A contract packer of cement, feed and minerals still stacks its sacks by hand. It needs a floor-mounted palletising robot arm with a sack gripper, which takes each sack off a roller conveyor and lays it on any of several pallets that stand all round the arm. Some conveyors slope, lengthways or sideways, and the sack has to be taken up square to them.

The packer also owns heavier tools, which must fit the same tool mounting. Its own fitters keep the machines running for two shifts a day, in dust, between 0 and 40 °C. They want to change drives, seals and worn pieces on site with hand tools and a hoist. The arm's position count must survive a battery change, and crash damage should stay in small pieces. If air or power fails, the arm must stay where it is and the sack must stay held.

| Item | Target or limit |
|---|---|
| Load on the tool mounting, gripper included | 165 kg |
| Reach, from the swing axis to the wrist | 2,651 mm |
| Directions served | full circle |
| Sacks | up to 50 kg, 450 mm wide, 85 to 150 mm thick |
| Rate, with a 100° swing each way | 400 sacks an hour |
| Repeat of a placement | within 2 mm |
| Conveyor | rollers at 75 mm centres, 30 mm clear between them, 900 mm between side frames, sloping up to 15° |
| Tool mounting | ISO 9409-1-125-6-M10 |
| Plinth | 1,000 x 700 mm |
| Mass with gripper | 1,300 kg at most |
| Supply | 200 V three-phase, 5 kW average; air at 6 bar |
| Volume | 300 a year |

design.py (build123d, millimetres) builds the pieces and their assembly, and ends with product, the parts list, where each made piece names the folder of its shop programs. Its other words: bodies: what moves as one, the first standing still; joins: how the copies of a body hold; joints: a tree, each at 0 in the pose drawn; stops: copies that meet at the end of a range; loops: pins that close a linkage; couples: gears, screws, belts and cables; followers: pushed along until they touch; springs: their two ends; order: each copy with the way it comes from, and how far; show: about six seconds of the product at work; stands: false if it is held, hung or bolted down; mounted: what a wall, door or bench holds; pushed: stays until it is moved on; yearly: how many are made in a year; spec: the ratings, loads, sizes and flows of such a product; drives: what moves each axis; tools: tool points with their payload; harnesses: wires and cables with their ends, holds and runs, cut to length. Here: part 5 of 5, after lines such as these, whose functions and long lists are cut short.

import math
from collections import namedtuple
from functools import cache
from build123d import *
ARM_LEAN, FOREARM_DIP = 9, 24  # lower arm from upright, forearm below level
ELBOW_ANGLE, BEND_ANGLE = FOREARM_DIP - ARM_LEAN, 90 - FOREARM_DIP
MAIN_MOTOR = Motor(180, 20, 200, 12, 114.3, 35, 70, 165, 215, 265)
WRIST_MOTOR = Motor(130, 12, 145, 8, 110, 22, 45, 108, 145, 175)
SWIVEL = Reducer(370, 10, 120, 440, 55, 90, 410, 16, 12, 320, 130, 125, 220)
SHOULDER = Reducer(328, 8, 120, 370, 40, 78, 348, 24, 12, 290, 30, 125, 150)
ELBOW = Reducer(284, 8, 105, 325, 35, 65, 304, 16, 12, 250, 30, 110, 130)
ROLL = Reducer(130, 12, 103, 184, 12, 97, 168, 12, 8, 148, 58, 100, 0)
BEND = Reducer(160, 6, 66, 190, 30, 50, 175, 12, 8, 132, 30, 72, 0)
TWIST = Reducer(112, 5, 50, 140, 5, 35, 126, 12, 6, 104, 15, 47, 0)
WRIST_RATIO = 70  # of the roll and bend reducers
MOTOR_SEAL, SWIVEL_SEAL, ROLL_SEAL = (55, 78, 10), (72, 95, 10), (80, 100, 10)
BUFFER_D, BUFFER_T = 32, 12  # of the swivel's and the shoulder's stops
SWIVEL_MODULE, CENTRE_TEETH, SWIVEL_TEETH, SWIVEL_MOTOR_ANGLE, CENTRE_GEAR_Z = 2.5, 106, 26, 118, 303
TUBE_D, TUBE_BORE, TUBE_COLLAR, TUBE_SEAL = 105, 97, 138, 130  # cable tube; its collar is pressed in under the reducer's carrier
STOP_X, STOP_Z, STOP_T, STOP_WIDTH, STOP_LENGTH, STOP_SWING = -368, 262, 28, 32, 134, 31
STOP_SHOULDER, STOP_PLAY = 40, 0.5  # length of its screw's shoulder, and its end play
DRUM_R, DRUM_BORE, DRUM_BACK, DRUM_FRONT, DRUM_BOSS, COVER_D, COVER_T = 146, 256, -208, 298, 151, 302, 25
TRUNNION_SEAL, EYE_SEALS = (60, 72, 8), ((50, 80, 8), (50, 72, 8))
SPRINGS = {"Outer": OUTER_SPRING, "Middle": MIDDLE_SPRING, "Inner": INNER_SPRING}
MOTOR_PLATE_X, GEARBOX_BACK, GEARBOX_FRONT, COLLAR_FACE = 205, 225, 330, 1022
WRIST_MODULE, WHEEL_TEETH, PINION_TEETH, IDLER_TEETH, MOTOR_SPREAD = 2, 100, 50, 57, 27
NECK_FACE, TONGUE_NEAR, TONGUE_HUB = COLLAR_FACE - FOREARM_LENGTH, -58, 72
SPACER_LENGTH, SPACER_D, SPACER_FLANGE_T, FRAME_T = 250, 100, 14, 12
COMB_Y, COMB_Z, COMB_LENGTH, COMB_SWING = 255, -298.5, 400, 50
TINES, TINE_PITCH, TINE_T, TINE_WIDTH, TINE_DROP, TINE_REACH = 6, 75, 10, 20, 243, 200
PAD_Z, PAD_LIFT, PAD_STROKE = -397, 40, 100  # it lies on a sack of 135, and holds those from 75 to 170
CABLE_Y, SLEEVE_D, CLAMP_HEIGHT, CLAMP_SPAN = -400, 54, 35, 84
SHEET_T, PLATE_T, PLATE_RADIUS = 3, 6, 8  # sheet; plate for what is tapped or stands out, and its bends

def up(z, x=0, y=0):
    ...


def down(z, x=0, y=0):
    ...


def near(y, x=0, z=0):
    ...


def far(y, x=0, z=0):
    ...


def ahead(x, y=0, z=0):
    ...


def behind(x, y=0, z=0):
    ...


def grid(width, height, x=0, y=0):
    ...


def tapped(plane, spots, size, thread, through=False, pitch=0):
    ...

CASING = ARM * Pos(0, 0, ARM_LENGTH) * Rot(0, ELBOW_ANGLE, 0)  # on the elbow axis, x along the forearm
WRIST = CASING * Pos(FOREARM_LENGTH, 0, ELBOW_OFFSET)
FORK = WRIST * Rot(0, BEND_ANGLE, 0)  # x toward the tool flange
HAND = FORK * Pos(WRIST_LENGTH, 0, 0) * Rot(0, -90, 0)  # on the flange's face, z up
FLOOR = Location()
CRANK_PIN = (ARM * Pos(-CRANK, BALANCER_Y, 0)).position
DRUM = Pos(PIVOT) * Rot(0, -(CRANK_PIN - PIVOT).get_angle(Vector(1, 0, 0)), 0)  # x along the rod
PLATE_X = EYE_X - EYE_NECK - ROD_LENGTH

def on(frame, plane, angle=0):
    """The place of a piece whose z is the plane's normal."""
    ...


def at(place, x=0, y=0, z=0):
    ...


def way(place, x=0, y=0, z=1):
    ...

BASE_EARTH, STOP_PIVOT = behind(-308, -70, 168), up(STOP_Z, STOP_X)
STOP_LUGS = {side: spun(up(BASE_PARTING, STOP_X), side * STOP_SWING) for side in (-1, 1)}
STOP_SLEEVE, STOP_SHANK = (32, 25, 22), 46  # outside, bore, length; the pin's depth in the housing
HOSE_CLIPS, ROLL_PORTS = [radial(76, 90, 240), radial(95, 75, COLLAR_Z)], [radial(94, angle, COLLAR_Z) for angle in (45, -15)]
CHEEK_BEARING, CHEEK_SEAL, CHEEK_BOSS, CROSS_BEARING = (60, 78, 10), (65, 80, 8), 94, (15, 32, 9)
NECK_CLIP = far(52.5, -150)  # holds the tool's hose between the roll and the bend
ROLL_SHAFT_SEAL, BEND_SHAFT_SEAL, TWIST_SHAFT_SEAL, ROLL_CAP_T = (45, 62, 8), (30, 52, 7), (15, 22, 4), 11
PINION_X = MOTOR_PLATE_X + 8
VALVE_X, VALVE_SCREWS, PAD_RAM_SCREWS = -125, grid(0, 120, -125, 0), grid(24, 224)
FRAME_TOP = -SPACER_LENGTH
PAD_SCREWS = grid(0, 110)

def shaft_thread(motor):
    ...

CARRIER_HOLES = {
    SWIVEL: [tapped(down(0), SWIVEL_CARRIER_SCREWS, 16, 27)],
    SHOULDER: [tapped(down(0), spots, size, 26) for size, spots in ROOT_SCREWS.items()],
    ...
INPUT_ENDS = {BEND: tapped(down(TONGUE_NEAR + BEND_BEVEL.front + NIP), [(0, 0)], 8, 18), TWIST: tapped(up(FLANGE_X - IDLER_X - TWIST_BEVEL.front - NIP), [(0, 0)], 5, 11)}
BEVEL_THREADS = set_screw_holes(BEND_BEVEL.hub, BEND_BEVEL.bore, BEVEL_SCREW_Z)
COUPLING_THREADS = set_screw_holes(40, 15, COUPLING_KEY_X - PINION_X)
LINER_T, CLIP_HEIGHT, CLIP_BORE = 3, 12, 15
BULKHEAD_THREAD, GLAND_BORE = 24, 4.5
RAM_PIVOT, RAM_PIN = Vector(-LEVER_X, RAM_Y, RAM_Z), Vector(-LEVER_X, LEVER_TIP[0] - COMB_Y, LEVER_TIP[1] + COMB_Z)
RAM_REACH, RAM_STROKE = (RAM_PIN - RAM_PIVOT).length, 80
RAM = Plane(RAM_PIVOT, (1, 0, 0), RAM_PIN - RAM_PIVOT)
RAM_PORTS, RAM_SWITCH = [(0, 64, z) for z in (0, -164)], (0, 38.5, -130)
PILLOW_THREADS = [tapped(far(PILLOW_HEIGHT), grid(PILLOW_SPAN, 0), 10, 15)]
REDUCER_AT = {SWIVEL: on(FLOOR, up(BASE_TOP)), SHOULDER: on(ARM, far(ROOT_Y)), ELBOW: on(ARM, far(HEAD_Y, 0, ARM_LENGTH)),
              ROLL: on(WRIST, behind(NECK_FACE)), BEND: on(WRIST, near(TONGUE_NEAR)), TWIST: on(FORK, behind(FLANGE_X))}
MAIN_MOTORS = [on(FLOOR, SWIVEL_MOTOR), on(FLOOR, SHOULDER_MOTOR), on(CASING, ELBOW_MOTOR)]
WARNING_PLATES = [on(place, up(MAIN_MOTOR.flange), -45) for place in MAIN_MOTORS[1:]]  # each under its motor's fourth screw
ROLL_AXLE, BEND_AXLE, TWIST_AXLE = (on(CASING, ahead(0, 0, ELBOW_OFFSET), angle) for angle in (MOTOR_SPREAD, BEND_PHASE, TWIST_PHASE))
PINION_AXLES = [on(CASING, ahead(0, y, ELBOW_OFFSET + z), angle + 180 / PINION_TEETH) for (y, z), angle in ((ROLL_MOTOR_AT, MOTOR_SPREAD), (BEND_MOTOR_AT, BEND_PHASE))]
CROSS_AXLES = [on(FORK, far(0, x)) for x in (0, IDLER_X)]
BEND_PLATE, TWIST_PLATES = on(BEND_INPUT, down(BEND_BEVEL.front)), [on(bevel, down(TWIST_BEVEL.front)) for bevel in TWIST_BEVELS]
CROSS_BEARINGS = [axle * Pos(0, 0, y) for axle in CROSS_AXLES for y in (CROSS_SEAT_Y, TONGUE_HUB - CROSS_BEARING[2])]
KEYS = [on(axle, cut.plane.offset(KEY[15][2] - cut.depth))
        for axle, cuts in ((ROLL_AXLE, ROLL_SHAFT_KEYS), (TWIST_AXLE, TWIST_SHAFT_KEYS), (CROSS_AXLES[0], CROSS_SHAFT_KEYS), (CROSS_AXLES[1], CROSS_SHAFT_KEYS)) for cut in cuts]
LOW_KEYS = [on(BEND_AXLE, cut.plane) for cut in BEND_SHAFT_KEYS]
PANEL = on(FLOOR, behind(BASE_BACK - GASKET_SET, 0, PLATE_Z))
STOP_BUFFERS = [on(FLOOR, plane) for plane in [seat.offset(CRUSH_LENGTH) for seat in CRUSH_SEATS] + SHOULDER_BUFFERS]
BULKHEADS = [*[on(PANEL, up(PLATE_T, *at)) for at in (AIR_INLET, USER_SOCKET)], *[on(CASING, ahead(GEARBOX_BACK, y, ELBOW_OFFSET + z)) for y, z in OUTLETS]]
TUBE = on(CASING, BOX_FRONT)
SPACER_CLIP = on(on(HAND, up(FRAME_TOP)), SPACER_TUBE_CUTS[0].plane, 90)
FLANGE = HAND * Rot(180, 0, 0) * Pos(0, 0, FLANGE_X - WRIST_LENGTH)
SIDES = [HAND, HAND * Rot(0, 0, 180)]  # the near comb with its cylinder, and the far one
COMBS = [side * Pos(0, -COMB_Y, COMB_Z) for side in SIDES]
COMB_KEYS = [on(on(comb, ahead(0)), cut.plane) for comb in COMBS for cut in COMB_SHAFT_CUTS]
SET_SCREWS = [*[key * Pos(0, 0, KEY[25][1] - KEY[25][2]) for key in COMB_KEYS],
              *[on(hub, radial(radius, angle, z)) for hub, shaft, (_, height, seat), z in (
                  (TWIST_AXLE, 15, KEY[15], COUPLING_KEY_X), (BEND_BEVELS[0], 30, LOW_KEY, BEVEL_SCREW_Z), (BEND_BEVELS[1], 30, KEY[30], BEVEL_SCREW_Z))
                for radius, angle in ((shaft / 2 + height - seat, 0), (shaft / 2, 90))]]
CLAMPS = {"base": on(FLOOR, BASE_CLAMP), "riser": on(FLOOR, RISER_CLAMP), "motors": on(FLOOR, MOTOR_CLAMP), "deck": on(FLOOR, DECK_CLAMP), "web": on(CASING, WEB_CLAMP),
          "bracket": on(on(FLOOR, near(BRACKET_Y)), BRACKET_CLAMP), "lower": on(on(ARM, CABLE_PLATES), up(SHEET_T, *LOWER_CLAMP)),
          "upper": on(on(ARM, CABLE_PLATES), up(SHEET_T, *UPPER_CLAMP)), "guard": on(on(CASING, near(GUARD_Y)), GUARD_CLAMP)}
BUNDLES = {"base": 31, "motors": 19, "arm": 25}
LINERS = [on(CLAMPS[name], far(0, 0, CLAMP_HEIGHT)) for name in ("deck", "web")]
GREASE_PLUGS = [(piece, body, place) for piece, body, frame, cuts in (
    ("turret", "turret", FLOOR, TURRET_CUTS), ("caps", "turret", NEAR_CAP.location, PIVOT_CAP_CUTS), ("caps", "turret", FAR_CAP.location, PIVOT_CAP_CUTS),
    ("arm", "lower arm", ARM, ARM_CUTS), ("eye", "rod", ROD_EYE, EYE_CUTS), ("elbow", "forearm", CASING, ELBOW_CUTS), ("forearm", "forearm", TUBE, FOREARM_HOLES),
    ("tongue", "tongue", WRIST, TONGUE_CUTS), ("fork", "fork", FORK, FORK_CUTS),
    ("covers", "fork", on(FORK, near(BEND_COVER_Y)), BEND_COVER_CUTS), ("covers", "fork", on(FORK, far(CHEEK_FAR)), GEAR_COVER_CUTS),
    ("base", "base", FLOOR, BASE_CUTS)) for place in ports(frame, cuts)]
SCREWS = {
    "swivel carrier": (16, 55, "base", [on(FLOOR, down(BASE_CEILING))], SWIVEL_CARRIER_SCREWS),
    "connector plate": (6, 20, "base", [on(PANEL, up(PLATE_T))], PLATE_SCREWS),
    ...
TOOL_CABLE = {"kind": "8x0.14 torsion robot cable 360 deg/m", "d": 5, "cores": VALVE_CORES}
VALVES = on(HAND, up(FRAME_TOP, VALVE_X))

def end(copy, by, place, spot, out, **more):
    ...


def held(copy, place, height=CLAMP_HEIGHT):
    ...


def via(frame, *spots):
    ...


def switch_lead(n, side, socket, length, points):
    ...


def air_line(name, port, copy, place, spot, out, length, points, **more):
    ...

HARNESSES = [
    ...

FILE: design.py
    {"name": "Tool",
     "ends": {"air": end("Air fitting-2", "fitting", BULKHEADS[2], (0, 0, 20), (0, 0, 1)), "signals": end("User socket-2", "M12 8", BULKHEADS[3], (0, 0, 20), (0, 0, 1)),
              "inlet": end("Valve block-1", "fitting", VALVES, (-23, -54, 14), (-1, 0, 0)), "coils": end("Valve block-1", "M8 8", VALVES, (-12, -62, 28), (0, 0, 1))},
     "holds": {**{f"clip {n}": held(f"Hose clip-{n}", on(TUBE, plane), CLIP_HEIGHT) for n, plane in enumerate(HOSE_CLIPS, 1)},
               "neck": held("Hose clip-4", on(WRIST, NECK_CLIP), CLIP_HEIGHT), "spacer": held("Hose clip-3", SPACER_CLIP, CLIP_HEIGHT)},
     "runs": [["air", 450, *via(CASING, (350, 222, 285), (440, 70, 325)), "clip 1"], ["signals", 425, *via(CASING, (360, 222, 250), (450, 70, 320)), "clip 1"], ["clip 1", 342, "clip 2"],
              ["clip 2", 700, *via(WRIST, (-240, 90, 90), (-235, 230, 40), (-170, 300, 30), (-130, 190, 75), (-148, 85, 60)), "neck"],
              ["neck", 1050, *via(HAND, (-150, 75, 190), (-215, 130, 60), (-200, 230, -10), (-100, 220, -30), (-65, 100, -40)), "spacer"],
              ["spacer", 400, *via(HAND, (-95, -80, -48), (-190, -95, -110), (-232, -62, -195)), "inlet"],
              ["spacer", 215, *via(HAND, (-85, -55, -52), (-140, -66, -110)), "coils"]],
     "cables": [{"kind": "PU hose 10x6.5 orange", "d": 10, "from": "air", "to": "inlet"},
                {**TOOL_CABLE, "from": "signals", "to": "coils"}]},
    switch_lead(1, "Near", (-12, 62, 28), 290, [(-110, 262, -135), (-145, 160, -140)]),
    switch_lead(2, "Far", (12, -62, 28), 355, [(50, -262, -135), (-70, -160, -130)]),
    air_line("Near comb opens", 5, "Ram barrel-1", on(SIDES[0], RAM), RAM_PORTS[0], (0, 1, 0), 190, [(-100, 72, -95)]),
    air_line("Near comb shuts", 4, "Ram barrel-1", on(SIDES[0], RAM), RAM_PORTS[1], (0, 1, 0), 335, [(-135, 90, -110), (-100, 220, -88)]),
    air_line("Far comb opens", 1, "Ram barrel-2", on(SIDES[1], RAM), RAM_PORTS[0], (0, 1, 0), 300, [(-75, -62, -110), (30, -100, -92)]),
    air_line("Far comb shuts", 0, "Ram barrel-2", on(SIDES[1], RAM), RAM_PORTS[1], (0, 1, 0), 410, [(-100, -85, -110), (40, -235, -88)]),
    air_line("Pad presses", 2, "Pad ram body-1", HAND, (-20, 20, -278), (-1, 0, 0), 470, [(-180, 8, -125), (-235, 15, -220), (-170, 20, -305)], after="Valve block-1"),
    air_line("Pad lifts", 3, "Pad ram body-1", HAND, (-20, -20, -318), (-1, 0, 0), 470, [(-165, -12, -115), (-215, -18, -220), (-140, -20, -316)], after="Valve block-1"),
]


# ================================================================ the product
def copies(name, *numbers):
    return [f"{name}-{n}" for n in numbers or (1,)]


def screw_names(name):
    size, length, _, planes, spots = SCREWS[name]
    before = sum(len(s[3]) * len(s[4]) for s in list(SCREWS.values())[:list(SCREWS).index(name)] if s[:2] == (size, length))
    return copies(f"Screw M{size}x{length}", *range(before + 1, before + len(planes) * len(spots) + 1))


def made(name, material, finish, **more):
    return {name: {"folder": name.lower().replace(" ", "_"), "material": material, "finish": finish, **more}}


def bought(name, what, grams, finish="steel", material="steel", **more):
    return {name: {"bought": what, "finish": finish, "material": material, "grams": grams, **more}}


def female(cuts):
    return [{"male": False, "d": cut.d, "pitch": cut.pitch, "from": at(cut.plane.location, *spot), "to": at(cut.plane.location, *spot, -cut.thread)}
            for cut in cuts if cut.thread for spot in cut.spots]


def male(d, pitch, length):
    return [{"male": True, "d": d, "pitch": pitch, "from": [0, 0, 0], "to": [0, 0, -length]}]


def reducer_parts(axis, reducer, what, grams, finish="blackened steel"):
    parts = {}
    for part, mass in zip(("case", "carrier", "input", "main bearing", "disc", "crank"), grams):
        parts |= bought(f"{axis} {part}", what, mass, finish if part == "case" else "steel")
    parts[f"{axis} carrier"]["threads"] = female(CARRIER_HOLES[reducer])
    if reducer in INPUT_ENDS:
        parts[f"{axis} input"]["threads"] = female([INPUT_ENDS[reducer]])
    return parts


def motor_parts(size, sizes, what, grams):
    parts = {}
    for part, mass in zip(("stator", "rotor", "brake", "encoder", "motor bearing"), grams):
        parts |= bought(f"{size} {part}", what, mass, "steel" if part in ("rotor", "motor bearing") else "black paint")
    parts[f"{size} rotor"]["threads"] = female(shaft_thread(sizes))
    return parts


def bearing_rings(name, what, grams):
    return bought(f"{name} inner", what, round(grams * 0.3)) | bought(f"{name} outer", what, round(grams * 0.7))


def housing_of(size, *numbers):
    return [name for part in ("stator", "brake", "encoder") for name in copies(f"{size} {part}", *numbers)]


def motor(size, number):
    return housing_of(size, number) + copies(f"{size} rotor", number) + copies(f"{size} motor bearing", 2 * number - 1, 2 * number)


def case_of(axis):
    return copies(f"{axis} case") + copies(f"{axis} main bearing", 1, 2)


def carrier_of(axis):
    return copies(f"{axis} carrier") + copies(f"{axis} disc", 1, 2) + copies(f"{axis} crank", 1, 2, 3)


def main_reducer(axis):
    return case_of(axis) + carrier_of(axis)


def wrist_reducer(axis):
    return [f"{axis} {part}-1" for part in ("case", "carrier", "input")]


def rings(name, number=1):
    return [f"{name} inner-{number}", f"{name} outer-{number}"]


def hinge(name, parent, child, place, limits=None):
    return {"name": name, "type": "hinge", "on": parent, "moves": child, "at": at(place), "axis": way(place), **({"range": limits} if limits else {})}


def slide(name, parent, child, place, limits):
    return {**hinge(name, parent, child, place, limits), "type": "slide"}

def couple(follows, drive, ratio, between, **more):
    return {"follows": follows, "drive": drive, "ratio": ratio, "between": between, **more}


def drive(joint, size, number, rated, peak, speed, **more):
    return {"joint": joint, "by": [f"{size} stator-{number}", f"{size} rotor-{number}"], "rated": rated, "peak": peak, "speed": speed, "brake": True, **more}


def put(names, place=FLOOR, travel=100):
    """A step of assembly: the copies come in along the place's z, from -z if the travel is negative."""
    return {"put": [names] if isinstance(names, str) else names, "from": way(place, 0, 0, math.copysign(1, travel)), "travel": abs(travel)}


def screw_in(*names):
    return [put(screw_names(name), SCREWS[name][3][0], SCREWS[name][1] + 2 + 55 * name.endswith("pinion")) for name in names]


def screw_singly(name):
    return [put(screw, SCREWS[name][3][0], SCREWS[name][1] + 2) for screw in screw_names(name)]


def group(name, first, steps, place, travel):
    """A sub-assembly that is built aside and then fitted."""
    return [{"group": name, "steps": [{"put": [first] if isinstance(first, str) else first}, *steps]}, put(f"@{name}", place, travel)]


def key_in(*numbers):
    return [put(f"Key-{n}", KEYS[n - 1], 8) for n in numbers]


def low_key_in(n):
    return put(f"Low key-{n}", LOW_KEYS[n - 1], 8)


def set_screw_in(*numbers):
    return [put(f"Set screw-{n}", SET_SCREWS[n - 1], 15) for n in numbers]


def twist_bevel_on(n, body, travel):
    return [put(f"Twist bevel-{n}", TWIST_PLATES[n - 1], travel), put(f"Twist end plate-{n}", TWIST_PLATES[n - 1], travel), *screw_in(f"{body} bevel")]


def lined_clamp(n, place):
    return group(f"bundle clamp {n}", f"Bundle clamp-{n}", [put(f"Clamp liner-{n}", LINERS[n - 1], 40)], place, 30)


def plug_in(*pieces):
    return [put(f"Grease plug-{n}", place, 12) for n, (piece, _, place) in enumerate(GREASE_PLUGS, 1) if piece in pieces]


def buffer_in(*numbers):
    return [put(f"Stop buffer-{n}", STOP_BUFFERS[n - 1], 12) for n in numbers]


def cross_shaft_steps(n):
    axle = CROSS_AXLES[n - 1]
    return [*group(f"cross shaft {n}", f"Cross shaft-{n}", [put(rings("Cross bearing", 2 * n - 1), axle, -40), put(rings("Cross bearing", 2 * n), axle, 40),
                                                               put(f"Twist shim-{n}", axle, -30), *key_in(2 * n + 3, 2 * n + 4)], axle, 100),
            *twist_bevel_on(n + 1, ("cross shaft", "idler shaft")[n - 1], 110)]


def cable_plate_steps(n, name):
    return group(f"{name} cable plate", f"{name.title()} cable plate-1",
                 [put(f"Sleeve clamp-{n + 1}", NEAR_SIDE, 20), *screw_in(f"{name} clamp"), put(copies("Lock nut", 2 * n - 1, 2 * n), NEAR_SIDE, -12)], NEAR_SIDE, 30)


def comb_steps(n, side):
    axle, pair = on(COMBS[n - 1], ahead(0)), (2 * n - 1, 2 * n)
    key = lambda k: put(f"Comb key-{3 * n - 3 + k}", COMB_KEYS[3 * n - 4 + k], 10)
    ends = lambda name, travel: [put(name(k), axle, sign * travel) for k, sign in zip(pair, (-1, 1))]
    return group(f"{side} comb", f"Comb shaft-{n}", [
        key(2), put(f"Comb lever-{n}", axle, -130), *ends(lambda k: [f"Pillow block-{k}", f"Pillow insert-{k}"], 100), key(1), key(3),
        *ends(lambda k: f"Comb arm-{k}", 40), put(copies("Set screw", *range(3 * n - 2, 3 * n + 1)), COMB_KEYS[3 * n - 1], 20)], HAND, -150) + ends(lambda k: f"Stop pin-{k}", 60)


def tine_steps(n, side):
    return [put(copies("Comb rail", 2 * n - 1, 2 * n), on(COMBS[n - 1], near(0)), 30), *screw_in(f"{side} rails"),
            put(copies("Tine", *range(TINES * (n - 1) + 1, TINES * n + 1)), HAND, -150), *screw_in(f"{side} tines")]


def ram_steps(n):
    across = on(SIDES[n - 1], ahead(0))
    return [*group(f"ram {n}", [f"Ram barrel-{n}", f"Ram piston-{n}"], [put(f"Ram block-{2 * n - 1}", across, -20), put(f"Ram block-{2 * n}", across, 20)], HAND, 120),
            put(f"Clevis pin-{n}", across, 35), put(f"E-clip-{n}", HAND, 20)]


def comb_body(n):
    pair = (2 * n - 1, 2 * n)
    return [f"Comb shaft-{n}", f"Comb lever-{n}", *[name for part in ("Pillow insert", "Comb arm", "Stop pin", "Comb rail") for name in copies(part, *pair)],
            *[name for part in ("Comb key", "Set screw") for name in copies(part, *range(3 * n - 2, 3 * n + 1))], *copies("Tine", *range(TINES * (n - 1) + 1, TINES * n + 1))]


def pose(swivel, lean, dip):
    """Joint values that keep the gripper level."""
    return {"swivel": swivel, "shoulder": lean - ARM_LEAN, "elbow": dip - lean - ELBOW_ANGLE, "bend": FOREARM_DIP - dip}


BLUE, DARK = "#2b58a6 paint", "#33363a paint"
IRON, DUCTILE, ALUMINIUM, STEEL, GEAR_STEEL = "cast iron", "ductile iron", "aluminium 6061-T6", "mild steel S235", "case-hardening steel 16MnCr5"
ALLOY, SHAFTING = "alloy steel 42CrMo4", "hardened shaft steel"
COMB_RAM = "air cylinder 63 x 80 with front trunnion, long rod, clevis, pilot-operated check valves and 24 V position switch, 6 bar"
NEAR_SIDE, FORWARD, ROD_WAY, TOOL_WAY = on(FLOOR, near(0)), on(WRIST, ahead(0)), on(DRUM, ahead(0)), on(FORK, ahead(0))
PAINTED = [SCREWS[name][:2] for name in ("dog", "near cap", "root inner", "root outer", "head inner", "head outer", "pin cap", "drum cover", "shoulder case", "elbow case",
                                         "forearm", "roll case", "neck", "bend cover", "twist case")]  # sprayed with the assembled arm
BODIES = {
    "base": [],
    "turret": ["Turret-1", *case_of("Swivel"), *case_of("Shoulder"), *housing_of("Main", 1, 2), "Swivel seal-1", "Motor seal-1", "Tube seal-1", "Swivel dog-1", *copies("Stop buffer", 3, 4), "Warning plate-1",
               *copies("Main motor bearing", 1, 2, 3, 4), "Balancer bracket-1", *copies("Pivot bearing outer", 1, 2), *copies("Pivot cap", 1, 2), *copies("Trunnion seal", 1, 2),
               "Cable bracket-1", "Base clamp-2", "Motor clamp-1", "Bundle clamp-1", "Clamp liner-1", "Sleeve clamp-1"],
    "swivel stop": ["Swivel stop-1"],
    "swivel input": ["Swivel input-1", "Centre gear-1"],
    "swivel rotor": ["Main rotor-1", "Swivel pinion-1", "Swivel end plate-1"],
    "lower arm": ["Lower arm-1", *carrier_of("Shoulder"), *carrier_of("Elbow"), "Crank pin-1", *copies("Eye spacer", 1, 2), "Pin cap-1", "Pivot bearing inner-3", "Lower cable plate-1", "Upper cable plate-1",
                  *copies("Sleeve clamp", 2, 3), *copies("Lock nut", 1, 2, 3, 4)],
    "shoulder rotor": ["Main rotor-2", "Shoulder input-1"],
    "drum": ["Drum-1", "Outer spring-1", "Middle spring-1", "Inner spring-1", "Drum cover-1", "Bush carrier-1", "Rod bush-1", "Rod wiper-1", "Spring guide-1",
             *copies("Trunnion", 1, 2), *copies("Pivot bearing inner", 1, 2)],
    "rod": ["Balancer rod-1", "Spring plate-1", "Rod stud-1", "Rod eye-1", "Pivot bearing outer-3", "Near eye seal-1", "Far eye seal-1"],
    "forearm": ["Elbow housing-1", *case_of("Elbow"), *housing_of("Main", 3), "Warning plate-2", "Motor seal-2", *copies("Elbow stop", 1, 2), "Motor plate-1", *housing_of("Wrist", 1, 2, 3),
                *copies("Main motor bearing", 5, 6), *copies("Wrist motor bearing", 3, 4), *copies("Stop sleeve", 1, 2), *copies("Plate dowel", 1, 2), "Roll seal-1",
                "Air fitting-2", "User socket-2", "Roll bearing outer-1", "Forearm-1", *copies("Hose clip", 1, 2), "Roll case-1", "Cable guard-1", "Sleeve clamp-4", "Bundle clamp-2",
                "Clamp liner-2", "Roll cap-1", "Roll shaft seal-1"],
    "elbow rotor": ["Main rotor-3", "Elbow input-1"],
    "roll rotor": ["Wrist rotor-2", "Roll pinion-1", "Wrist end plate-1"],
    "roll shaft": ["Roll shaft-1", "Roll wheel-1", "Roll shim-1", "Roll spline-1", "Roll input-1", *copies("Key", 1, 2), "Roll bearing inner-1", "Roll circlip-1",
                   "Floating bearing outer-1", "Bend shaft seal-1"],
    "tongue": ["Wrist tongue-1", "Roll carrier-1", "Pinion cartridge-1", *copies("Shaft bearing outer", 1, 2), *copies("Cross bearing outer", 1, 2), "Cheek bearing inner-1", "Bend carrier-1",
               "Bearing keeper-1", "Bore circlip-1", "Hose clip-4"],
    "bend motor bearings": copies("Wrist motor bearing", 5, 6), "bend rotor": ["Wrist rotor-3", "Bend pinion-1", "Wrist end plate-2"],
    "bend shaft": ["Bend shaft-1", "Bend wheel-1", "Bend bevel-1", *copies("Low key", 1, 2), *copies("Shaft bearing inner", 1, 2), "Floating bearing inner-1", *copies("Needle bearing", 1, 2),
                   "Bend shim-1", *copies("Shaft circlip", 1, 2), *copies("Set screw", 9, 10), "Twist shaft seal-1"],
    "bend input": ["Bend input-1", "Bend bevel-2", "Bend end plate-1", *copies("Set screw", 11, 12)],
    "fork": ["Wrist fork-1", "Bend housing-1", "Bend case-1", "Bend cover-1", "Gear cover-1", "Sealing cap-1", "Cheek bearing outer-1", *copies("Cross bearing outer", 3, 4), "Twist case-1",
             "Bearing keeper-2", *copies("Fork dowel", 1, 2), "Cheek seal-1"],
    "twist motor bearings": copies("Wrist motor bearing", 1, 2),
    "twist shaft": ["Wrist rotor-1", "Coupling-1", *copies("Set screw", 7, 8), "Twist shaft-1", *copies("Thrust bearing", 1, 2), "Twist bevel-1", "Twist end plate-1", *copies("Key", 3, 4)],
    "cross shaft": ["Cross shaft-1", "Twist bevel-2", "Twist end plate-2", "Twist shim-1", "Idler gear-1", *copies("Key", 5, 6), *copies("Cross bearing inner", 1, 2)],
    "idler shaft": ["Cross shaft-2", "Twist bevel-3", "Twist end plate-3", "Twist shim-2", "Idler gear-2", *copies("Key", 7, 8), *copies("Cross bearing inner", 3, 4)],
    "twist input": ["Twist input-1", "Twist bevel-4", "Twist end plate-4"],
    "gripper": ["Twist carrier-1", "Tool flange-1", *copies("Tool dowel", 1, 2), *copies("Spacer flange", 1, 2), "Spacer tube-1", "Hose clip-3", "Gripper frame-1", "Pad ram body-1", "Valve block-1",
                *[name for part in ("Pillow block", "Ram block", "Comb buffer") for name in copies(part, 1, 2, 3, 4)], *copies("Frame washer", *range(1, 7)), *copies("Frame nut", *range(1, 7))],
    "near comb": comb_body(1), "near ram": ["Ram barrel-1"], "near piston": ["Ram piston-1", "Clevis pin-1", "E-clip-1"],
    "far comb": comb_body(2), "far ram": ["Ram barrel-2"], "far piston": ["Ram piston-2", "Clevis pin-2", "E-clip-2"],
    "pad": ["Pad ram slide-1", "Sack pad-1"],
}
PRESSED = {
    "Base-1": ["Cable tube-1"], "Battery cover-1": copies("Standoff", 1, 2, 3, 4),
    "Turret-1": ["Tube seal-1", "Swivel seal-1", "Motor seal-1", "Trunnion seal-1", "Pivot bearing outer-1"], "Balancer bracket-1": ["Trunnion seal-2", "Pivot bearing outer-2"],
    "Swivel input-1": ["Centre gear-1"],
    "Trunnion-1": ["Pivot bearing inner-1"], "Trunnion-2": ["Pivot bearing inner-2"], "Bush carrier-1": ["Rod bush-1", "Rod wiper-1"],
    "Rod eye-1": ["Pivot bearing outer-3", "Near eye seal-1", "Far eye seal-1"], "Crank pin-1": ["Lower arm-1", "Pivot bearing inner-3"],
    "Elbow housing-1": ["Motor seal-2", "Roll bearing outer-1", *copies("Elbow stop", 1, 2), *copies("Plate dowel", 1, 2)], "Forearm-1": ["Roll seal-1"],
    "Roll shaft-1": ["Roll wheel-1", "Roll spline-1", "Roll bearing inner-1"], "Roll wheel-1": ["Floating bearing outer-1", "Bend shaft seal-1"], "Roll cap-1": ["Roll shaft seal-1"],
    "Bend shaft-1": ["Bend wheel-1", "Floating bearing inner-1", *copies("Shaft bearing inner", 1, 2), *copies("Needle bearing", 1, 2), "Twist shaft seal-1"],
    "Twist shaft-1": ["Twist bevel-1"], "Pinion cartridge-1": copies("Shaft bearing outer", 1, 2),
    "Wrist tongue-1": [*copies("Cross bearing outer", 1, 2), "Cheek bearing inner-1"],
    "Wrist fork-1": ["Cheek bearing outer-1", "Cheek seal-1", *copies("Cross bearing outer", 3, 4), "Sealing cap-1", *copies("Fork dowel", 1, 2)],
    **{f"Cross shaft-{n}": [f"Idler gear-{n}", *copies("Cross bearing inner", 2 * n - 1, 2 * n)] for n in (1, 2)},
    "Tool flange-1": ["Tool dowel-1"], "Gripper frame-1": ["Tool dowel-2"],
    # A pillow insert slides on and is locked by its own two set screws
    **{f"Comb shaft-{n}": [f"Comb lever-{n}", *copies("Comb arm", 2 * n - 1, 2 * n), *copies("Pillow insert", 2 * n - 1, 2 * n)] for n in (1, 2)},
    **{f"Comb arm-{n}": [f"Stop pin-{n}"] for n in (1, 2, 3, 4)},
}
ORDER = [
    {"put": ["Base-1"]}, put("Cable tube-1", FLOOR, 30), *[put(f"{name}-{n}", STOP_BUFFERS[n - 1], 12) for n in (1, 2) for name in ("Tube stud", "Crush tube")], *buffer_in(1, 2),
    put("Swivel stop-1", FLOOR, 50), put("Shoulder screw-1", FLOOR, 70),
    *group("turret", "Turret-1", [
        put("Tube seal-1", FLOOR, -110), *group("swivel reducer", [*main_reducer("Swivel"), "Swivel input-1"], [put("Centre gear-1", FLOOR, 40)], FLOOR, -150), *screw_in("swivel case")], FLOOR, 260),
    *screw_in("swivel carrier"), *plug_in("turret", "base"), put("Swivel dog-1", on(FLOOR, ahead(0)), 100), *screw_in("dog"),
    put("Balancer bracket-1", FLOOR, 60), *screw_in("far bracket"), put("Base clamp-2", CLAMPS["riser"], 30), *screw_in("riser clamp"), put("Swivel seal-1", FLOOR, 40),
    *group("swivel motor", motor("Main", 1), [put("Swivel pinion-1", FLOOR, -80), put("Swivel end plate-1", FLOOR, -25), *screw_in("swivel pinion")], FLOOR, 140), *screw_in("swivel motor"),
    put("Motor clamp-1", NEAR_SIDE, -30), *lined_clamp(1, FLOOR), put("Base clamp-1", on(FLOOR, ahead(0)), 100), *screw_in("motors clamp", "deck clamp", "base clamp"),
    put(main_reducer("Shoulder"), NEAR_SIDE, 160), *screw_in("shoulder case"), *buffer_in(3, 4),
    put("Motor seal-1", NEAR_SIDE, -40), *group("shoulder motor", motor("Main", 2), [put("Shoulder input-1", NEAR_SIDE, 70), *screw_in("shoulder input")], NEAR_SIDE, -200), put("Warning plate-1", WARNING_PLATES[0]), *screw_in("shoulder motor", "shoulder warning"),
    put("Lower arm-1", NEAR_SIDE, 350), *screw_in("root inner", "root outer"), *plug_in("arm"),
    *group("balancer", "Drum-1", [
        *group("plunger", "Balancer rod-1", [put("Spring plate-1", ROD_WAY, -30), *screw_in("spring plate"), put("Rod stud-1", ROD_WAY, 40)], ROD_WAY, 520),
        *[put(f"{name} spring-1", ROD_WAY, 560) for name in SPRINGS], put("Spring guide-1", ROD_WAY, 260),
        # A guarded press pushes the cover the last 200 mm against the springs; jacking screws then hold the plate until the crank pin is in
        put("Drum cover-1", ROD_WAY, 100), *screw_in("drum cover"),
        *group("bush carrier", "Bush carrier-1", [put("Rod bush-1", ROD_WAY, -45), put("Rod wiper-1", ROD_WAY, 20)], ROD_WAY, 140), *screw_in("bush carrier"),
        *group("rod eye", "Rod eye-1", [put(rings("Pivot bearing", 3), NEAR_SIDE, 40), put("Near eye seal-1", NEAR_SIDE, 20), put("Far eye seal-1", NEAR_SIDE, -20),
                                        put("Eye spacer-1", NEAR_SIDE, 20), put("Eye spacer-2", NEAR_SIDE, -20), *plug_in("eye")], ROD_WAY, 40)], ROD_WAY, -500),
    *[put(names, NEAR_SIDE, travel) for n, travel in ((1, 60), (2, -60)) for names in (f"Trunnion-{n}", f"Trunnion seal-{n}", rings("Pivot bearing", n))],
    *screw_in("near trunnion", "far trunnion"), put("Pivot cap-1", NEAR_SIDE, 20), put("Pivot cap-2", NEAR_SIDE, -20),
    *screw_in("near cap", "far cap"), *plug_in("caps"), put("Crank pin-1", NEAR_SIDE, 220), put("Pin cap-1", NEAR_SIDE, 20), *screw_in("pin cap"),
    *group("elbow", "Elbow housing-1", [
        *[step for n in (1, 2) for step in group(f"elbow stop {n}", f"Elbow stop-{n}", [put(f"Stop sleeve-{n}", NEAR_SIDE, -60)], NEAR_SIDE, 70)],
        put(main_reducer("Elbow"), NEAR_SIDE, 170), *screw_in("elbow case"), *plug_in("elbow"),
        put("Motor seal-2", NEAR_SIDE, -40), put(copies("Plate dowel", 1, 2), FORWARD, -20),
        *lined_clamp(2, NEAR_SIDE), *screw_in("web clamp")], NEAR_SIDE, -100),
    *screw_in("head inner", "head outer"),
    # The bearing goes on to the shaft's short end on the bench; the cap then draws its outer ring home, and the warmed wheel slides on from behind
    *group("roll shaft", "Roll shaft-1", [
        *group("roll cap", "Roll cap-1", [put("Roll shaft seal-1", FORWARD, -20)], FORWARD, -60), put("Roll circlip-1", FORWARD, -40), put(rings("Roll bearing"), FORWARD, -40),
        put("Roll shim-1", FORWARD, -30), *key_in(1)], FORWARD, 50),
    *screw_in("roll cap"), put("Roll wheel-1", FORWARD, -120),
    *key_in(2), put("Roll spline-1", FORWARD, 40), *group("forearm", "Forearm-1", [put("Roll seal-1", FORWARD, 50), *plug_in("forearm")], FORWARD, 620), *screw_in("forearm"),
    *[put(f"Hose clip-{n}", on(TUBE, plane), 15) for n, plane in enumerate(HOSE_CLIPS, 1)], put(wrist_reducer("Roll"), FORWARD, 60), *screw_in("roll case"),
    *group("inner shafts", "Bend shaft-1", [
        put("Needle bearing-1", FORWARD, -460), put("Needle bearing-2", FORWARD, 60), put("Shaft circlip-1", FORWARD, 60),
        *group("cartridge", "Pinion cartridge-1", [*[put(rings("Shaft bearing", n), FORWARD, 40) for n in (1, 2)], put("Bore circlip-1", FORWARD, 20)], FORWARD, 200),
        put("Bend shim-1", FORWARD, 40), low_key_in(2), put("Bend bevel-1", FORWARD, 40), put("Shaft circlip-2", FORWARD, 20), *set_screw_in(9, 10),
        *group("twist shaft", "Twist shaft-1", [put("Thrust bearing-2", FORWARD, 30), *key_in(4), *twist_bevel_on(1, "twist shaft", 30)], FORWARD, 980)], FORWARD, 980),
    *screw_in("cartridge"), put("Bend shaft seal-1", FORWARD, -100), put(rings("Floating bearing"), FORWARD, -100), low_key_in(1), put("Bend wheel-1", FORWARD, -80),
    put("Twist shaft seal-1", FORWARD, -60), put("Thrust bearing-1", FORWARD, -60), *key_in(3), put("Coupling-1", FORWARD, -60), *set_screw_in(7, 8),
    put("Motor plate-1", FORWARD, -40), *screw_in("motor plate"),
    put(["Air fitting-2", "User socket-2"], FORWARD, 30),
    put(motor("Wrist", 1), FORWARD, -80), *group("roll motor", motor("Wrist", 2), [put("Roll pinion-1", FORWARD, 50), put("Wrist end plate-1", FORWARD, 60), *screw_in("roll pinion")], FORWARD, -130),
    *group("bend motor", motor("Wrist", 3), [put("Bend pinion-1", FORWARD, 50), put("Wrist end plate-2", FORWARD, 60), *screw_in("bend pinion")], FORWARD, -130), *screw_in("wrist motors"),
    *group("elbow motor", motor("Main", 3), [put("Elbow input-1", NEAR_SIDE, 70), *screw_in("elbow input")], NEAR_SIDE, -420), put("Warning plate-2", WARNING_PLATES[1]), *screw_in("elbow motor", "elbow warning"),
    *group("tongue", "Wrist tongue-1", cross_shaft_steps(1), FORWARD, 220),
    *screw_singly("neck"),
    *group("fork", "Wrist fork-1", [
        *cross_shaft_steps(2), put("Bearing keeper-2", NEAR_SIDE, -40), *screw_in("fork keeper"), put("Sealing cap-1", NEAR_SIDE, 20), put(rings("Cheek bearing"), NEAR_SIDE, 40), put("Cheek seal-1", NEAR_SIDE, 20),
        *group("twist reducer", wrist_reducer("Twist"), twist_bevel_on(4, "twist input", 30), TOOL_WAY, 70), *screw_in("twist case")], NEAR_SIDE, -240),
    put("Bearing keeper-1", NEAR_SIDE, -40), *screw_in("tongue keeper"), put("Idler gear-1", NEAR_SIDE, -40), put("Idler gear-2", NEAR_SIDE, -40), put("Gear cover-1", NEAR_SIDE, -20), *screw_in("gear cover"),
    put("Bend housing-1", NEAR_SIDE), put(copies("Fork dowel", 1, 2), TOOL_WAY, 35), *screw_in("fork"),
    *group("bend reducer", wrist_reducer("Bend"), [put("Bend bevel-2", NEAR_SIDE, -30), put("Bend end plate-1", NEAR_SIDE, -20), *screw_in("bend input bevel"), *set_screw_in(11, 12)], NEAR_SIDE, 130),
    *screw_in("bend carrier", "bend case"),
    put("Bend cover-1", NEAR_SIDE, 20), *screw_in("bend cover"), *plug_in("tongue", "fork", "covers"), put("Tool flange-1", TOOL_WAY, 30), *screw_in("flange"), put("Tool dowel-1", TOOL_WAY, 20),
    *group("cable bracket", "Cable bracket-1", [put("Sleeve clamp-1", NEAR_SIDE, -20), *screw_in("bracket clamp")], NEAR_SIDE, 60), *screw_in("cable bracket"),
    *cable_plate_steps(1, "lower"), *cable_plate_steps(2, "upper"), *screw_in("cable plates"),
    *group("cable guard", "Cable guard-1", [put("Sleeve clamp-4", NEAR_SIDE, -20), *screw_in("guard clamp")], NEAR_SIDE, 80), *screw_in("guard"),
    put("Switch post-1", FLOOR, 20), *screw_in("post"), put("Overrun switch-1", FLOOR, 20), *screw_in("switch"), put("Cable gland-1", FLOOR, 20),
    put("Earth washer-1", PANEL, 20), *screw_in("base earth"), put("Plate gasket-1", PANEL, 20),
    *group("connector plate", "Connector plate-1", [
        put([*copies("Panel socket", 1, 2), "Air fitting-1", "User socket-1"], PANEL, 30), put("Earth washer-2", PANEL, -20), *screw_in("sockets", "plate earth")], PANEL, 60),
    *screw_in("connector plate"),
    *group("battery cover", "Battery cover-1", [
        put(copies("Standoff", 1, 2, 3, 4), PANEL, 15), put(["Battery board-1", "Battery-1"], PANEL, -20), *screw_in("board", "battery")], PANEL, 40), *screw_in("battery cover"),
    *group("gripper", "Gripper frame-1", [
        put("Tool dowel-2", HAND, 20), *group("spacer", "Spacer tube-1", [put("Spacer flange-1", HAND, 20), put("Spacer flange-2", HAND, -20)], HAND, 20), *screw_singly("frame"),
        *[put(copies(name, *range(1, 7)), HAND, -30) for name in ("Frame washer", "Frame nut")],
        put(["Pad ram body-1", "Pad ram slide-1"], HAND, -30), *screw_in("pad ram"), *comb_steps(1, "near"), *comb_steps(2, "far"), *screw_in("pillow blocks"),
        put([*copies("Comb buffer", 1, 2, 3, 4), "Valve block-1"], HAND, 30), *ram_steps(1), *ram_steps(2), *screw_in("under frame"),
        put("Sack pad-1", HAND, -40), *screw_in("pad"), *tine_steps(1, "near"), *tine_steps(2, "far")], HAND, -40),
    *screw_singly("tool"), put("Hose clip-3", SPACER_CLIP, 15), put("Hose clip-4", NEAR_SIDE, -15),
]

product = {
    "name": "Six-axis palletising robot, 165 kg, with sack gripper",
    "yearly": 300,
    "pieces": {
        **made("Base", DUCTILE, BLUE), **made("Turret", DUCTILE, BLUE), **made("Balancer bracket", DUCTILE, BLUE), **made("Lower arm", DUCTILE, BLUE),
        **made("Elbow housing", DUCTILE, BLUE), **made("Forearm", "aluminium A356", BLUE), **made("Wrist tongue", DUCTILE, BLUE), **made("Wrist fork", DUCTILE, BLUE),
        **made("Bend housing", DUCTILE, BLUE), **made("Drum", DUCTILE, BLUE), **made("Drum cover", STEEL, BLUE),
        **made("Cable tube", STEEL, "steel"), **made("Trunnion", ALLOY, "steel"), **made("Pivot cap", STEEL, BLUE), **made("Crank pin", ALLOY, "steel"), **made("Pin cap", STEEL, BLUE),
        **made("Spring plate", "steel C45", "blackened steel"), **made("Bush carrier", STEEL, BLUE), **made("Balancer rod", SHAFTING, "steel"),
        **made("Spring guide", "acetal (POM)", "white plastic"), **made("Crush tube", STEEL, "zinc steel"), **made("Roll cap", STEEL, "blackened steel"),
        **made("Rod eye", "structural steel S355", "blackened steel"), **made("Eye spacer", STEEL, "steel"), **made("Elbow stop", ALLOY, "blackened steel"),
        **{name: made(name, "spring steel", "blackened steel")[name] for name in ("Outer spring", "Middle spring", "Inner spring")},
        **{name: made(name, STEEL, "blackened steel")[name] for name in ("Swivel end plate", "Wrist end plate", "Bend end plate", "Twist end plate", "Bearing keeper")},
        **{name: made(name, STEEL, "steel")[name] for name in ("Twist shim", "Bend shim", "Roll shim")}, **made("Plate gasket", "foam", "black rubber"),
        **made("Pinion cartridge", "steel C45", "steel"), **made("Cross shaft", ALLOY, "steel"), **made("Bend cover", ALUMINIUM, BLUE), **made("Gear cover", ALUMINIUM, BLUE),
        **made("Tool flange", "steel C45", "#b9ad4a paint"), **made("Motor plate", ALUMINIUM, BLUE), **made("Swivel dog", STEEL, BLUE), **made("Swivel stop", "structural steel S355", "blackened steel"),
        **{name: made(name, GEAR_STEEL, "steel")[name] for name in ("Centre gear", "Swivel pinion", "Roll wheel", "Bend wheel", "Roll pinion", "Bend pinion", "Idler gear", "Roll spline")},
        **{name: made(name, SHAFTING, "steel")[name] for name in ("Roll shaft", "Bend shaft", "Comb shaft")}, **made("Twist shaft", "steel C45", "steel"),
        **{name: made(name, STEEL, DARK)[name] for name in ("Cable bracket", "Lower cable plate", "Upper cable plate", "Cable guard", "Connector plate", "Battery cover")},
        **made("Sack pad", "aluminium 5052-H32", DARK), **made("Switch post", STEEL, BLUE), **made("Battery board", "FR4", "green plastic"),
        **{name: made(name, ALUMINIUM, "aluminium")[name] for name in ("Gripper frame", "Comb arm", "Comb rail", "Ram block")},
        **{name: made(name, STEEL, "zinc steel")[name] for name in ("Spacer flange", "Spacer tube")}, **made("Comb lever", "structural steel S355", "zinc steel"),
        **made("Tine", "stainless steel 304", "stainless steel"), **made("Warning plate", "stainless steel 304", "stainless steel"),
        **motor_parts("Main", MAIN_MOTOR, "AC servo motor 200 V 4.4 kW, 28 N m, 71 N m peak, to 4500 rpm, 180 flange, with shaft seal, 24 V brake and absolute encoder", (13100, 5000, 4200, 500, 190)),
        **motor_parts("Wrist", WRIST_MOTOR, "AC servo motor 200 V 1.3 kW, 8.3 N m, 23 N m peak, to 4500 rpm, 130 flange, with shaft seal, 24 V brake and absolute encoder", (4700, 1700, 1700, 300, 110)),
        **reducer_parts("Swivel", SWIVEL, "hollow cycloidal reducer, 320C size, 50:1, 3136 N m", (30000, 27000, 2000, 2100, 6000, 1400), BLUE),
        **reducer_parts("Shoulder", SHOULDER, "cycloidal reducer, 450E size, 192:1, 4410 N m", (18000, 26000, 1100, 1900, 6200, 1700), BLUE),
        **reducer_parts("Elbow", ELBOW, "cycloidal reducer, 320E size, 201:1, 3136 N m", (12000, 17500, 1100, 1600, 3500, 1200), BLUE),
        **reducer_parts("Roll", ROLL, "hollow cycloidal reducer, 184 flange, 70:1, 980 N m", (8000, 9000, 1600), BLUE),
        **reducer_parts("Bend", BEND, "cycloidal reducer, 190 flange, 70:1, 980 N m", (4200, 6200, 550)),
        **reducer_parts("Twist", TWIST, "cycloidal reducer, 140 flange, 81:1, 490 N m", (1900, 3000, 120), BLUE),
        **bought("Bend bevel", "hardened mitre gear, module 2.5, 30 teeth, finished to order: bore 30 H7, recess 40, keyway 8, two M6 threads", 330, threads=female(BEVEL_THREADS)),
        **bought("Twist bevel", "hardened mitre gear, module 2, 20 teeth, bore 15 H7, keyway 5", 75),
        **bought("Rod bush", "oil-less bush of bronze with graphite plugs, 40 x 50 x 40", 210, "bronze", "phosphor bronze"),
        **bearing_rings("Floating bearing", "cylindrical roller bearing NU1006 C3, 30 x 55 x 13", 125),
        **bearing_rings("Pivot bearing", "spherical roller bearing 22208, 40 x 80 x 23", 530), **bearing_rings("Roll bearing", "ball bearing 6909-2RS, 45 x 68 x 12", 130),
        **bearing_rings("Shaft bearing", "ball bearing 6006-2RS, 30 x 55 x 13", 116), **bearing_rings("Cheek bearing", "ball bearing 6812-2RS, 60 x 78 x 10", 105),
        "Cross bearing inner": {"bought": "BEARING 6002"}, "Cross bearing outer": {"bought": "BEARING 6002"},
        **bought("Needle bearing", "sealed needle bearing HK1516-2RS, 15 x 21 x 16", 15), **bought("Coupling", "keyed rigid shaft coupling 22 H7 / 15 H7, tapped for two M6 set screws", 380, threads=female(COUPLING_THREADS)),
        **bought("Key", "parallel key DIN 6885 A 5x5x12", 2), **bought("Low key", "parallel key DIN 6885-3 A 8x5x16", 4), **bought("Comb key", "parallel key DIN 6885 A 8x7x20", 8),
        **bought("Thrust bearing", "needle thrust bearing AXK 1528 with two AS washers, 15 x 28 x 4", 10),
        **bought("Shaft circlip", "retaining clip for a shaft, light series SW 30 x 1.5", 3, "blackened steel", "spring steel", flexible=True),
        **bought("Roll circlip", "retaining clip for a shaft, light series SW 45 x 1.5", 4, "blackened steel", "spring steel", flexible=True),
        **bought("Bore circlip", "retaining clip for a bore, DIN 472 55 x 2", 9, "blackened steel", "spring steel", flexible=True),
        **{name: bought(name, "shaft seal {} x {} x {}".format(*sizes), grams, "black rubber", "rubber NBR")[name] for name, sizes, grams in (
            ("Tube seal", (TUBE_D, TUBE_SEAL, 12), 80), ("Cheek seal", CHEEK_SEAL, 24), ("Trunnion seal", TRUNNION_SEAL, 16), ("Near eye seal", EYE_SEALS[0], 36), ("Far eye seal", EYE_SEALS[1], 26))},
        # The lips on the input shafts run at up to 14 m/s
        **{name: bought(name, "FKM shaft seal {} x {} x {}".format(*sizes), grams, "brown rubber", "rubber FKM")[name] for name, sizes, grams in (
            ("Motor seal", MOTOR_SEAL, 40), ("Swivel seal", SWIVEL_SEAL, 50), ("Roll seal", ROLL_SEAL, 50),
            ("Roll shaft seal", ROLL_SHAFT_SEAL, 22), ("Bend shaft seal", BEND_SHAFT_SEAL, 18), ("Twist shaft seal", TWIST_SHAFT_SEAL, 2))},
        **bought("Rod wiper", "rod wiper seal in a steel case, 40 x 50 x 7", 12, "black rubber", "rubber NBR"),
        **bought("Stop buffer", f"polyurethane buffer {BUFFER_D} x {BUFFER_T} on an M8 stud", 28, "black rubber", "TPU", threads=male(8, 1.25, 10)),
        **bought("Stop sleeve", "polyurethane sleeve {} x {} x {}".format(*STOP_SLEEVE), 8, "black rubber", "TPU"),
        **bought("Shoulder screw", f"shoulder screw ISO 7379 20 x {STOP_SHOULDER}, M16", 205, "blackened steel", threads=male(16, 2, 22)),
        **bought("Earth washer", "serrated lock washer DIN 6798 A 6.4", 0.5, "zinc steel"),
        **bought("Sealing cap", "end cap seal 47 x 7", 18, "black rubber", "rubber NBR"),
        **bought("Grease plug", "hexagon plug DIN 910 M10x1", 11, "zinc steel", threads=male(10, 1, 7)),
        **bought("Comb buffer", "polyurethane buffer 28 x 20 on an M8 stud", 28, "#6b2226 plastic", "TPU", threads=male(8, 1.25, 10)),
        **bought("Base clamp", f"two-screw cable clamp {BUNDLES['base']}", 190, "zinc steel"), **bought("Motor clamp", f"two-screw cable clamp {BUNDLES['motors']}", 160, "zinc steel"),
        **bought("Bundle clamp", f"two-screw cable clamp {BUNDLES['arm'] + 2 * LINER_T}", 190, "zinc steel"), **bought("Sleeve clamp", f"two-screw cable clamp {SLEEVE_D}", 220, "zinc steel"),
        **bought("Clamp liner", f"split rubber grommet {BUNDLES['arm']} for a cable clamp", 14, "black rubber", "rubber NBR"),
        **bought("Hose clip", f"steel hose clip {CLIP_BORE} on an M6 stud", 20, "black paint", threads=male(6, 1, 7)),
        **bought("Panel socket", "heavy-duty panel connector, size 24 B, 500 V, keyed modular insert", 260, "grey paint", "aluminium"),
        **bought("Air fitting", "push-in bulkhead fitting for 10 mm hose, M20x1", 55, "nickel", "brass", threads=male(20, 1, BULKHEAD_THREAD)),
        **bought("User socket", "M12 panel connector, 8 poles, 30 V 2 A, M20x1 mounting thread", 45, "nickel", "brass", threads=male(20, 1, BULKHEAD_THREAD)),
        **bought("Cable gland", "cable gland M16x1.5", 8, "black plastic", "PA6", threads=male(16, 1.5, 8)),
        **bought("Battery", "lithium battery pack 3.6 V 5.4 Ah, primary cells with a fuse", 55, "white plastic", "ABS"),
        **bought("Overrun switch", "inductive proximity switch 24 V, 15 mm range, with screw terminals", 90, "black plastic", "PBT"),
        **bought("Pillow block", "tapped-base pillow block ball bearing UCPA205", 630, "grey paint", IRON, threads=female(PILLOW_THREADS)),
        **bought("Pillow insert", "tapped-base pillow block ball bearing UCPA205", 200),
        **bought("Ram barrel", COMB_RAM, 1750, "aluminium", "aluminium"), **bought("Ram piston", COMB_RAM, 1350, "chrome"),
        **bought("Pad ram body", "guided air cylinder 40 x 100, 6 bar", 1900, "aluminium", "aluminium", threads=female([tapped(up(0), PAD_RAM_SCREWS, 6, 16)])),
        **bought("Pad ram slide", "guided air cylinder 40 x 100, 6 bar", 1300, "chrome", threads=female([tapped(down(PAD_Z + SHEET_T - FRAME_TOP + FRAME_T), PAD_SCREWS, 6, 12)])),
        **bought("Valve block", "manifold with three 5/2 solenoid valves, spring return, 24 V 1 W, a check valve and a pressure switch at its inlet, and two sensor sockets", 950,
                 "#e4e0d2 plastic", "aluminium", threads=female([tapped(down(0), grid(0, 120), 6, 16)])),
        "Standoff": {"bought": "STANDOFF M3x12"}, "Rod stud": {"bought": "ROD M20x60"}, "Tube stud": {"bought": "ROD M8x65"},
        "Plate dowel": {"bought": "ISO2338 6x24"}, "Fork dowel": {"bought": "ISO2338 10x30"},
        "Tool dowel": {"bought": "ISO2338 10x20"}, "Stop pin": {"bought": "ISO2338 16x50"}, "Lock nut": {"bought": "ISO7040 M6"},
        "Frame nut": {"bought": "ISO7040 M10"}, "Frame washer": {"bought": "ISO7089 M10"},
        **bought("Clevis pin", "clevis pin 12 x 30 with head and groove", 31), "E-clip": {"bought": "DIN6799 9"}, "Set screw": {"bought": "ISO4026 M6x10"},
        **{f"Screw M{size}x{length}": {"bought": f"ISO4762 M{size}x{length}", "finish": BLUE if (size, length) in PAINTED else "zinc steel"} for size, length, *_ in SCREWS.values()},
    },
    "bodies": {body: [*parts, *[screw for name in SCREWS if SCREWS[name][2] == body for screw in screw_names(name)],
                      *[f"Grease plug-{n}" for n, (_, owner, _) in enumerate(GREASE_PLUGS, 1) if owner == body]] for body, parts in BODIES.items()},
    "joins": [*[[part, holder, "press"] for holder, parts in PRESSED.items() for part in parts],
              *[[flange, "Spacer tube-1", "weld"] for flange in copies("Spacer flange", 1, 2)]],  # TIG fillet welds
    "joints": [
        hinge("swivel", "base", "turret", REDUCER_AT[SWIVEL], [-180, 180]),
        hinge("shoulder", "turret", "lower arm", REDUCER_AT[SHOULDER], [-60 - ARM_LEAN, 76 - ARM_LEAN]),
        hinge("elbow", "lower arm", "forearm", REDUCER_AT[ELBOW], [-90 - ELBOW_ANGLE, 86 - ELBOW_ANGLE]),
        hinge("roll", "forearm", "tongue", on(WRIST, ahead(NECK_FACE)), [-360, 360]),
        hinge("bend", "tongue", "fork", on(WRIST, far(0)), [-130 - BEND_ANGLE, 130 - BEND_ANGLE]),
        hinge("twist", "fork", "gripper", FLANGE, [-360, 360]),
        hinge("swivel input", "turret", "swivel input", Pos(0, 0, CENTRE_GEAR_Z)),
        hinge("swivel stop", "base", "swivel stop", STOP_PIVOT.location, [-STOP_SWING, STOP_SWING]),
        hinge("swivel rotor", "turret", "swivel rotor", MAIN_MOTORS[0]),
        hinge("shoulder rotor", "turret", "shoulder rotor", MAIN_MOTORS[1]),
        hinge("elbow rotor", "forearm", "elbow rotor", MAIN_MOTORS[2]),
        hinge("roll shaft", "forearm", "roll shaft", TUBE),
        hinge("roll rotor", "forearm", "roll rotor", PINION_AXLES[0] * Pos(0, 0, PINION_X)),
        hinge("bend input", "fork", "bend input", on(WRIST, far(TONGUE_NEAR))),
        hinge("bend shaft", "tongue", "bend shaft", on(WRIST, ahead(-70))),
        hinge("bend rotor with roll", "forearm", "bend motor bearings", PINION_AXLES[1] * Pos(0, 0, PINION_X)),
        hinge("bend rotor", "bend motor bearings", "bend rotor", PINION_AXLES[1] * Pos(0, 0, PINION_X)),
        hinge("twist input", "fork", "twist input", FLANGE),
        hinge("idler shaft", "fork", "idler shaft", CROSS_BEARINGS[2]),
        hinge("cross shaft", "fork", "cross shaft", CROSS_BEARINGS[0]),
        hinge("twist shaft with bend", "tongue", "twist motor bearings", TWIST_AXLE * Pos(0, 0, MOTOR_PLATE_X)),
        hinge("twist shaft", "twist motor bearings", "twist shaft", TWIST_AXLE * Pos(0, 0, MOTOR_PLATE_X)),
        hinge("drum", "turret", "drum", on(DRUM, far(0)), [-17, 27]),
        slide("rod", "drum", "rod", on(DRUM, ahead(DRUM_FRONT)), [-5, 205]),
        *[joint for side, frame, comb in zip(("near", "far"), SIDES, COMBS) for joint in (
            hinge(f"{side} comb", "gripper", f"{side} comb", on(comb, behind(0)), [0, COMB_SWING]),
            hinge(f"{side} ram", "gripper", f"{side} ram", on(frame, ahead(*RAM_PIVOT)), [-2, 2]),
            slide(f"{side} fork", f"{side} ram", f"{side} piston", on(frame, RAM), [-RAM_STROKE, 0]))],
        slide("pad", "gripper", "pad", on(HAND, up(FRAME_TOP - FRAME_T - 60)), [PAD_LIFT - PAD_STROKE, PAD_LIFT]),
    ],

    "stops": [{"joint": "swivel stop", "at": side * STOP_SWING, "between": ["Swivel stop-1", f"Stop buffer-{n}"]} for n, side in enumerate(STOP_LUGS, 1)],
    "followers": [{"joint": "swivel stop", "between": ["Swivel stop-1", "Turret-1"], "pushed": True}],
    "loops": [{"between": ["rod", "lower arm"], "at": list(CRANK_PIN), "axis": [0, 1, 0]},
              *[{"between": [f"{side} piston", f"{side} comb"], "at": at(frame, *RAM_PIN), "axis": [1, 0, 0]} for side, frame in zip(("near", "far"), SIDES)]],
    "couples": [
        couple("swivel input", "swivel", 50, ["Swivel input-1", "Swivel carrier-1"], unit=True),
        couple("swivel rotor", "swivel input", -CENTRE_TEETH / SWIVEL_TEETH, ["Swivel pinion-1", "Centre gear-1"]),
        couple("shoulder rotor", "shoulder", 192, ["Shoulder input-1", "Shoulder carrier-1"], unit=True),
        couple("elbow rotor", "elbow", -201, ["Elbow input-1", "Elbow carrier-1"], unit=True),
        couple("roll shaft", "roll", WRIST_RATIO, ["Roll input-1", "Roll carrier-1"], unit=True),
        couple("roll rotor", "roll shaft", -WHEEL_TEETH / PINION_TEETH, ["Roll pinion-1", "Roll wheel-1"]),
        couple("bend input", "bend", -WRIST_RATIO, ["Bend input-1", "Bend carrier-1"], unit=True),
        couple("bend shaft", "bend input", 1 / WRIST_RATIO - 1, ["Bend bevel-1", "Bend bevel-2"]),  # 1:1 in the tongue; the input is counted from the fork
        couple("bend rotor", "bend shaft", -WHEEL_TEETH / PINION_TEETH, ["Bend pinion-1", "Bend wheel-1"]),
        couple("twist input", "twist", 81, ["Twist input-1", "Twist carrier-1"], unit=True),
        couple("idler shaft", "twist input", -1, ["Twist bevel-3", "Twist bevel-4"]),
        couple("cross shaft", "idler shaft", -1, ["Idler gear-1", "Idler gear-2"]),
        couple("twist shaft", "cross shaft", 1, ["Twist bevel-1", "Twist bevel-2"]),
        # The wrist is a differential: the bend and twist motors also turn with the joints that their shafts pass
        couple("bend rotor with roll", "roll", -WHEEL_TEETH / PINION_TEETH, ["Bend pinion-1", "Bend wheel-1"]),
        couple("twist shaft with bend", "bend", 1, ["Twist bevel-1", "Twist bevel-2"]),
    ],
    "springs": [{"copy": f"{name} spring-1", "from": ["rod", at(DRUM, PLATE_X + spring.seat)], "to": ["drum", at(DRUM, spring.front)]} for name, spring in SPRINGS.items()],
    # The main axes are rated as their reducers; their motors give 4850, 4570 and 4780 N m through the gearing at 85%, and turn 3750 rpm at most.
    # At full reach the shoulder holds 9550 N m, of which the balancer takes 5720; what is left stays under 4400 at every lean.
    # The elbow holds up to 3770 N m with arm and hand stretched out level: within its motor's rating, and half of what its reducer takes when speeding up.
    # The twist motor turns with the roll as well as with the bend
    "drives": [drive("swivel", "Main", 1, 3136, 7840, 110), drive("shoulder", "Main", 2, 4410, 11000, 110), drive("elbow", "Main", 3, 3136, 7840, 110),
               drive("roll", "Wrist", 2, 921, 2300, 175), drive("bend", "Wrist", 3, 921, 2300, 150, **{"with": "roll"}), drive("twist", "Wrist", 1, 490, 1200, 240, **{"with": "bend"}),
               *[{"joint": f"{side} fork", "by": [f"Ram barrel-{n}", f"Ram piston-{n}"], "rated": 1400, "peak": 1680, "speed": 300} for n, side in ((1, "near"), (2, "far"))],
               {"joint": "pad", "by": ["Pad ram body-1", "Pad ram slide-1"], "rated": 520, "peak": 630, "speed": 300}],
    "tools": [{"on": "Tool flange-1", "at": at(HAND), "payload_kg": 125}],  # 165 kg at the flange, less the gripper
    "harnesses": HARNESSES,
    "order": ORDER,
    "stands": False,
    "mounted": ["Base-1"],
    "show": [{"move": {**pose(-100, 20, 28), "twist": 90}, "seconds": 1.4},
             {"move": pose(-100, 42, 52), "seconds": 0.8},
             {"move": {"near fork": -RAM_STROKE, "far fork": -RAM_STROKE, "pad": PAD_LIFT}, "seconds": 0.5},
             {"move": {**pose(-60, 0, 10), "roll": 25}, "seconds": 1},
             {"move": {**pose(0, 30, 55), "roll": 0, "twist": 0}, "seconds": 1.2},
             {"move": {"near fork": 0, "far fork": 0, "pad": 0}, "seconds": 0.5},
             {"move": pose(0, ARM_LEAN, FOREARM_DIP), "seconds": 0.9}],
    "spec": {"grams": 1140000, "volts": 200, "watts": 5000, "mates": [["Tool flange-1", "PCD 125"]]},
}
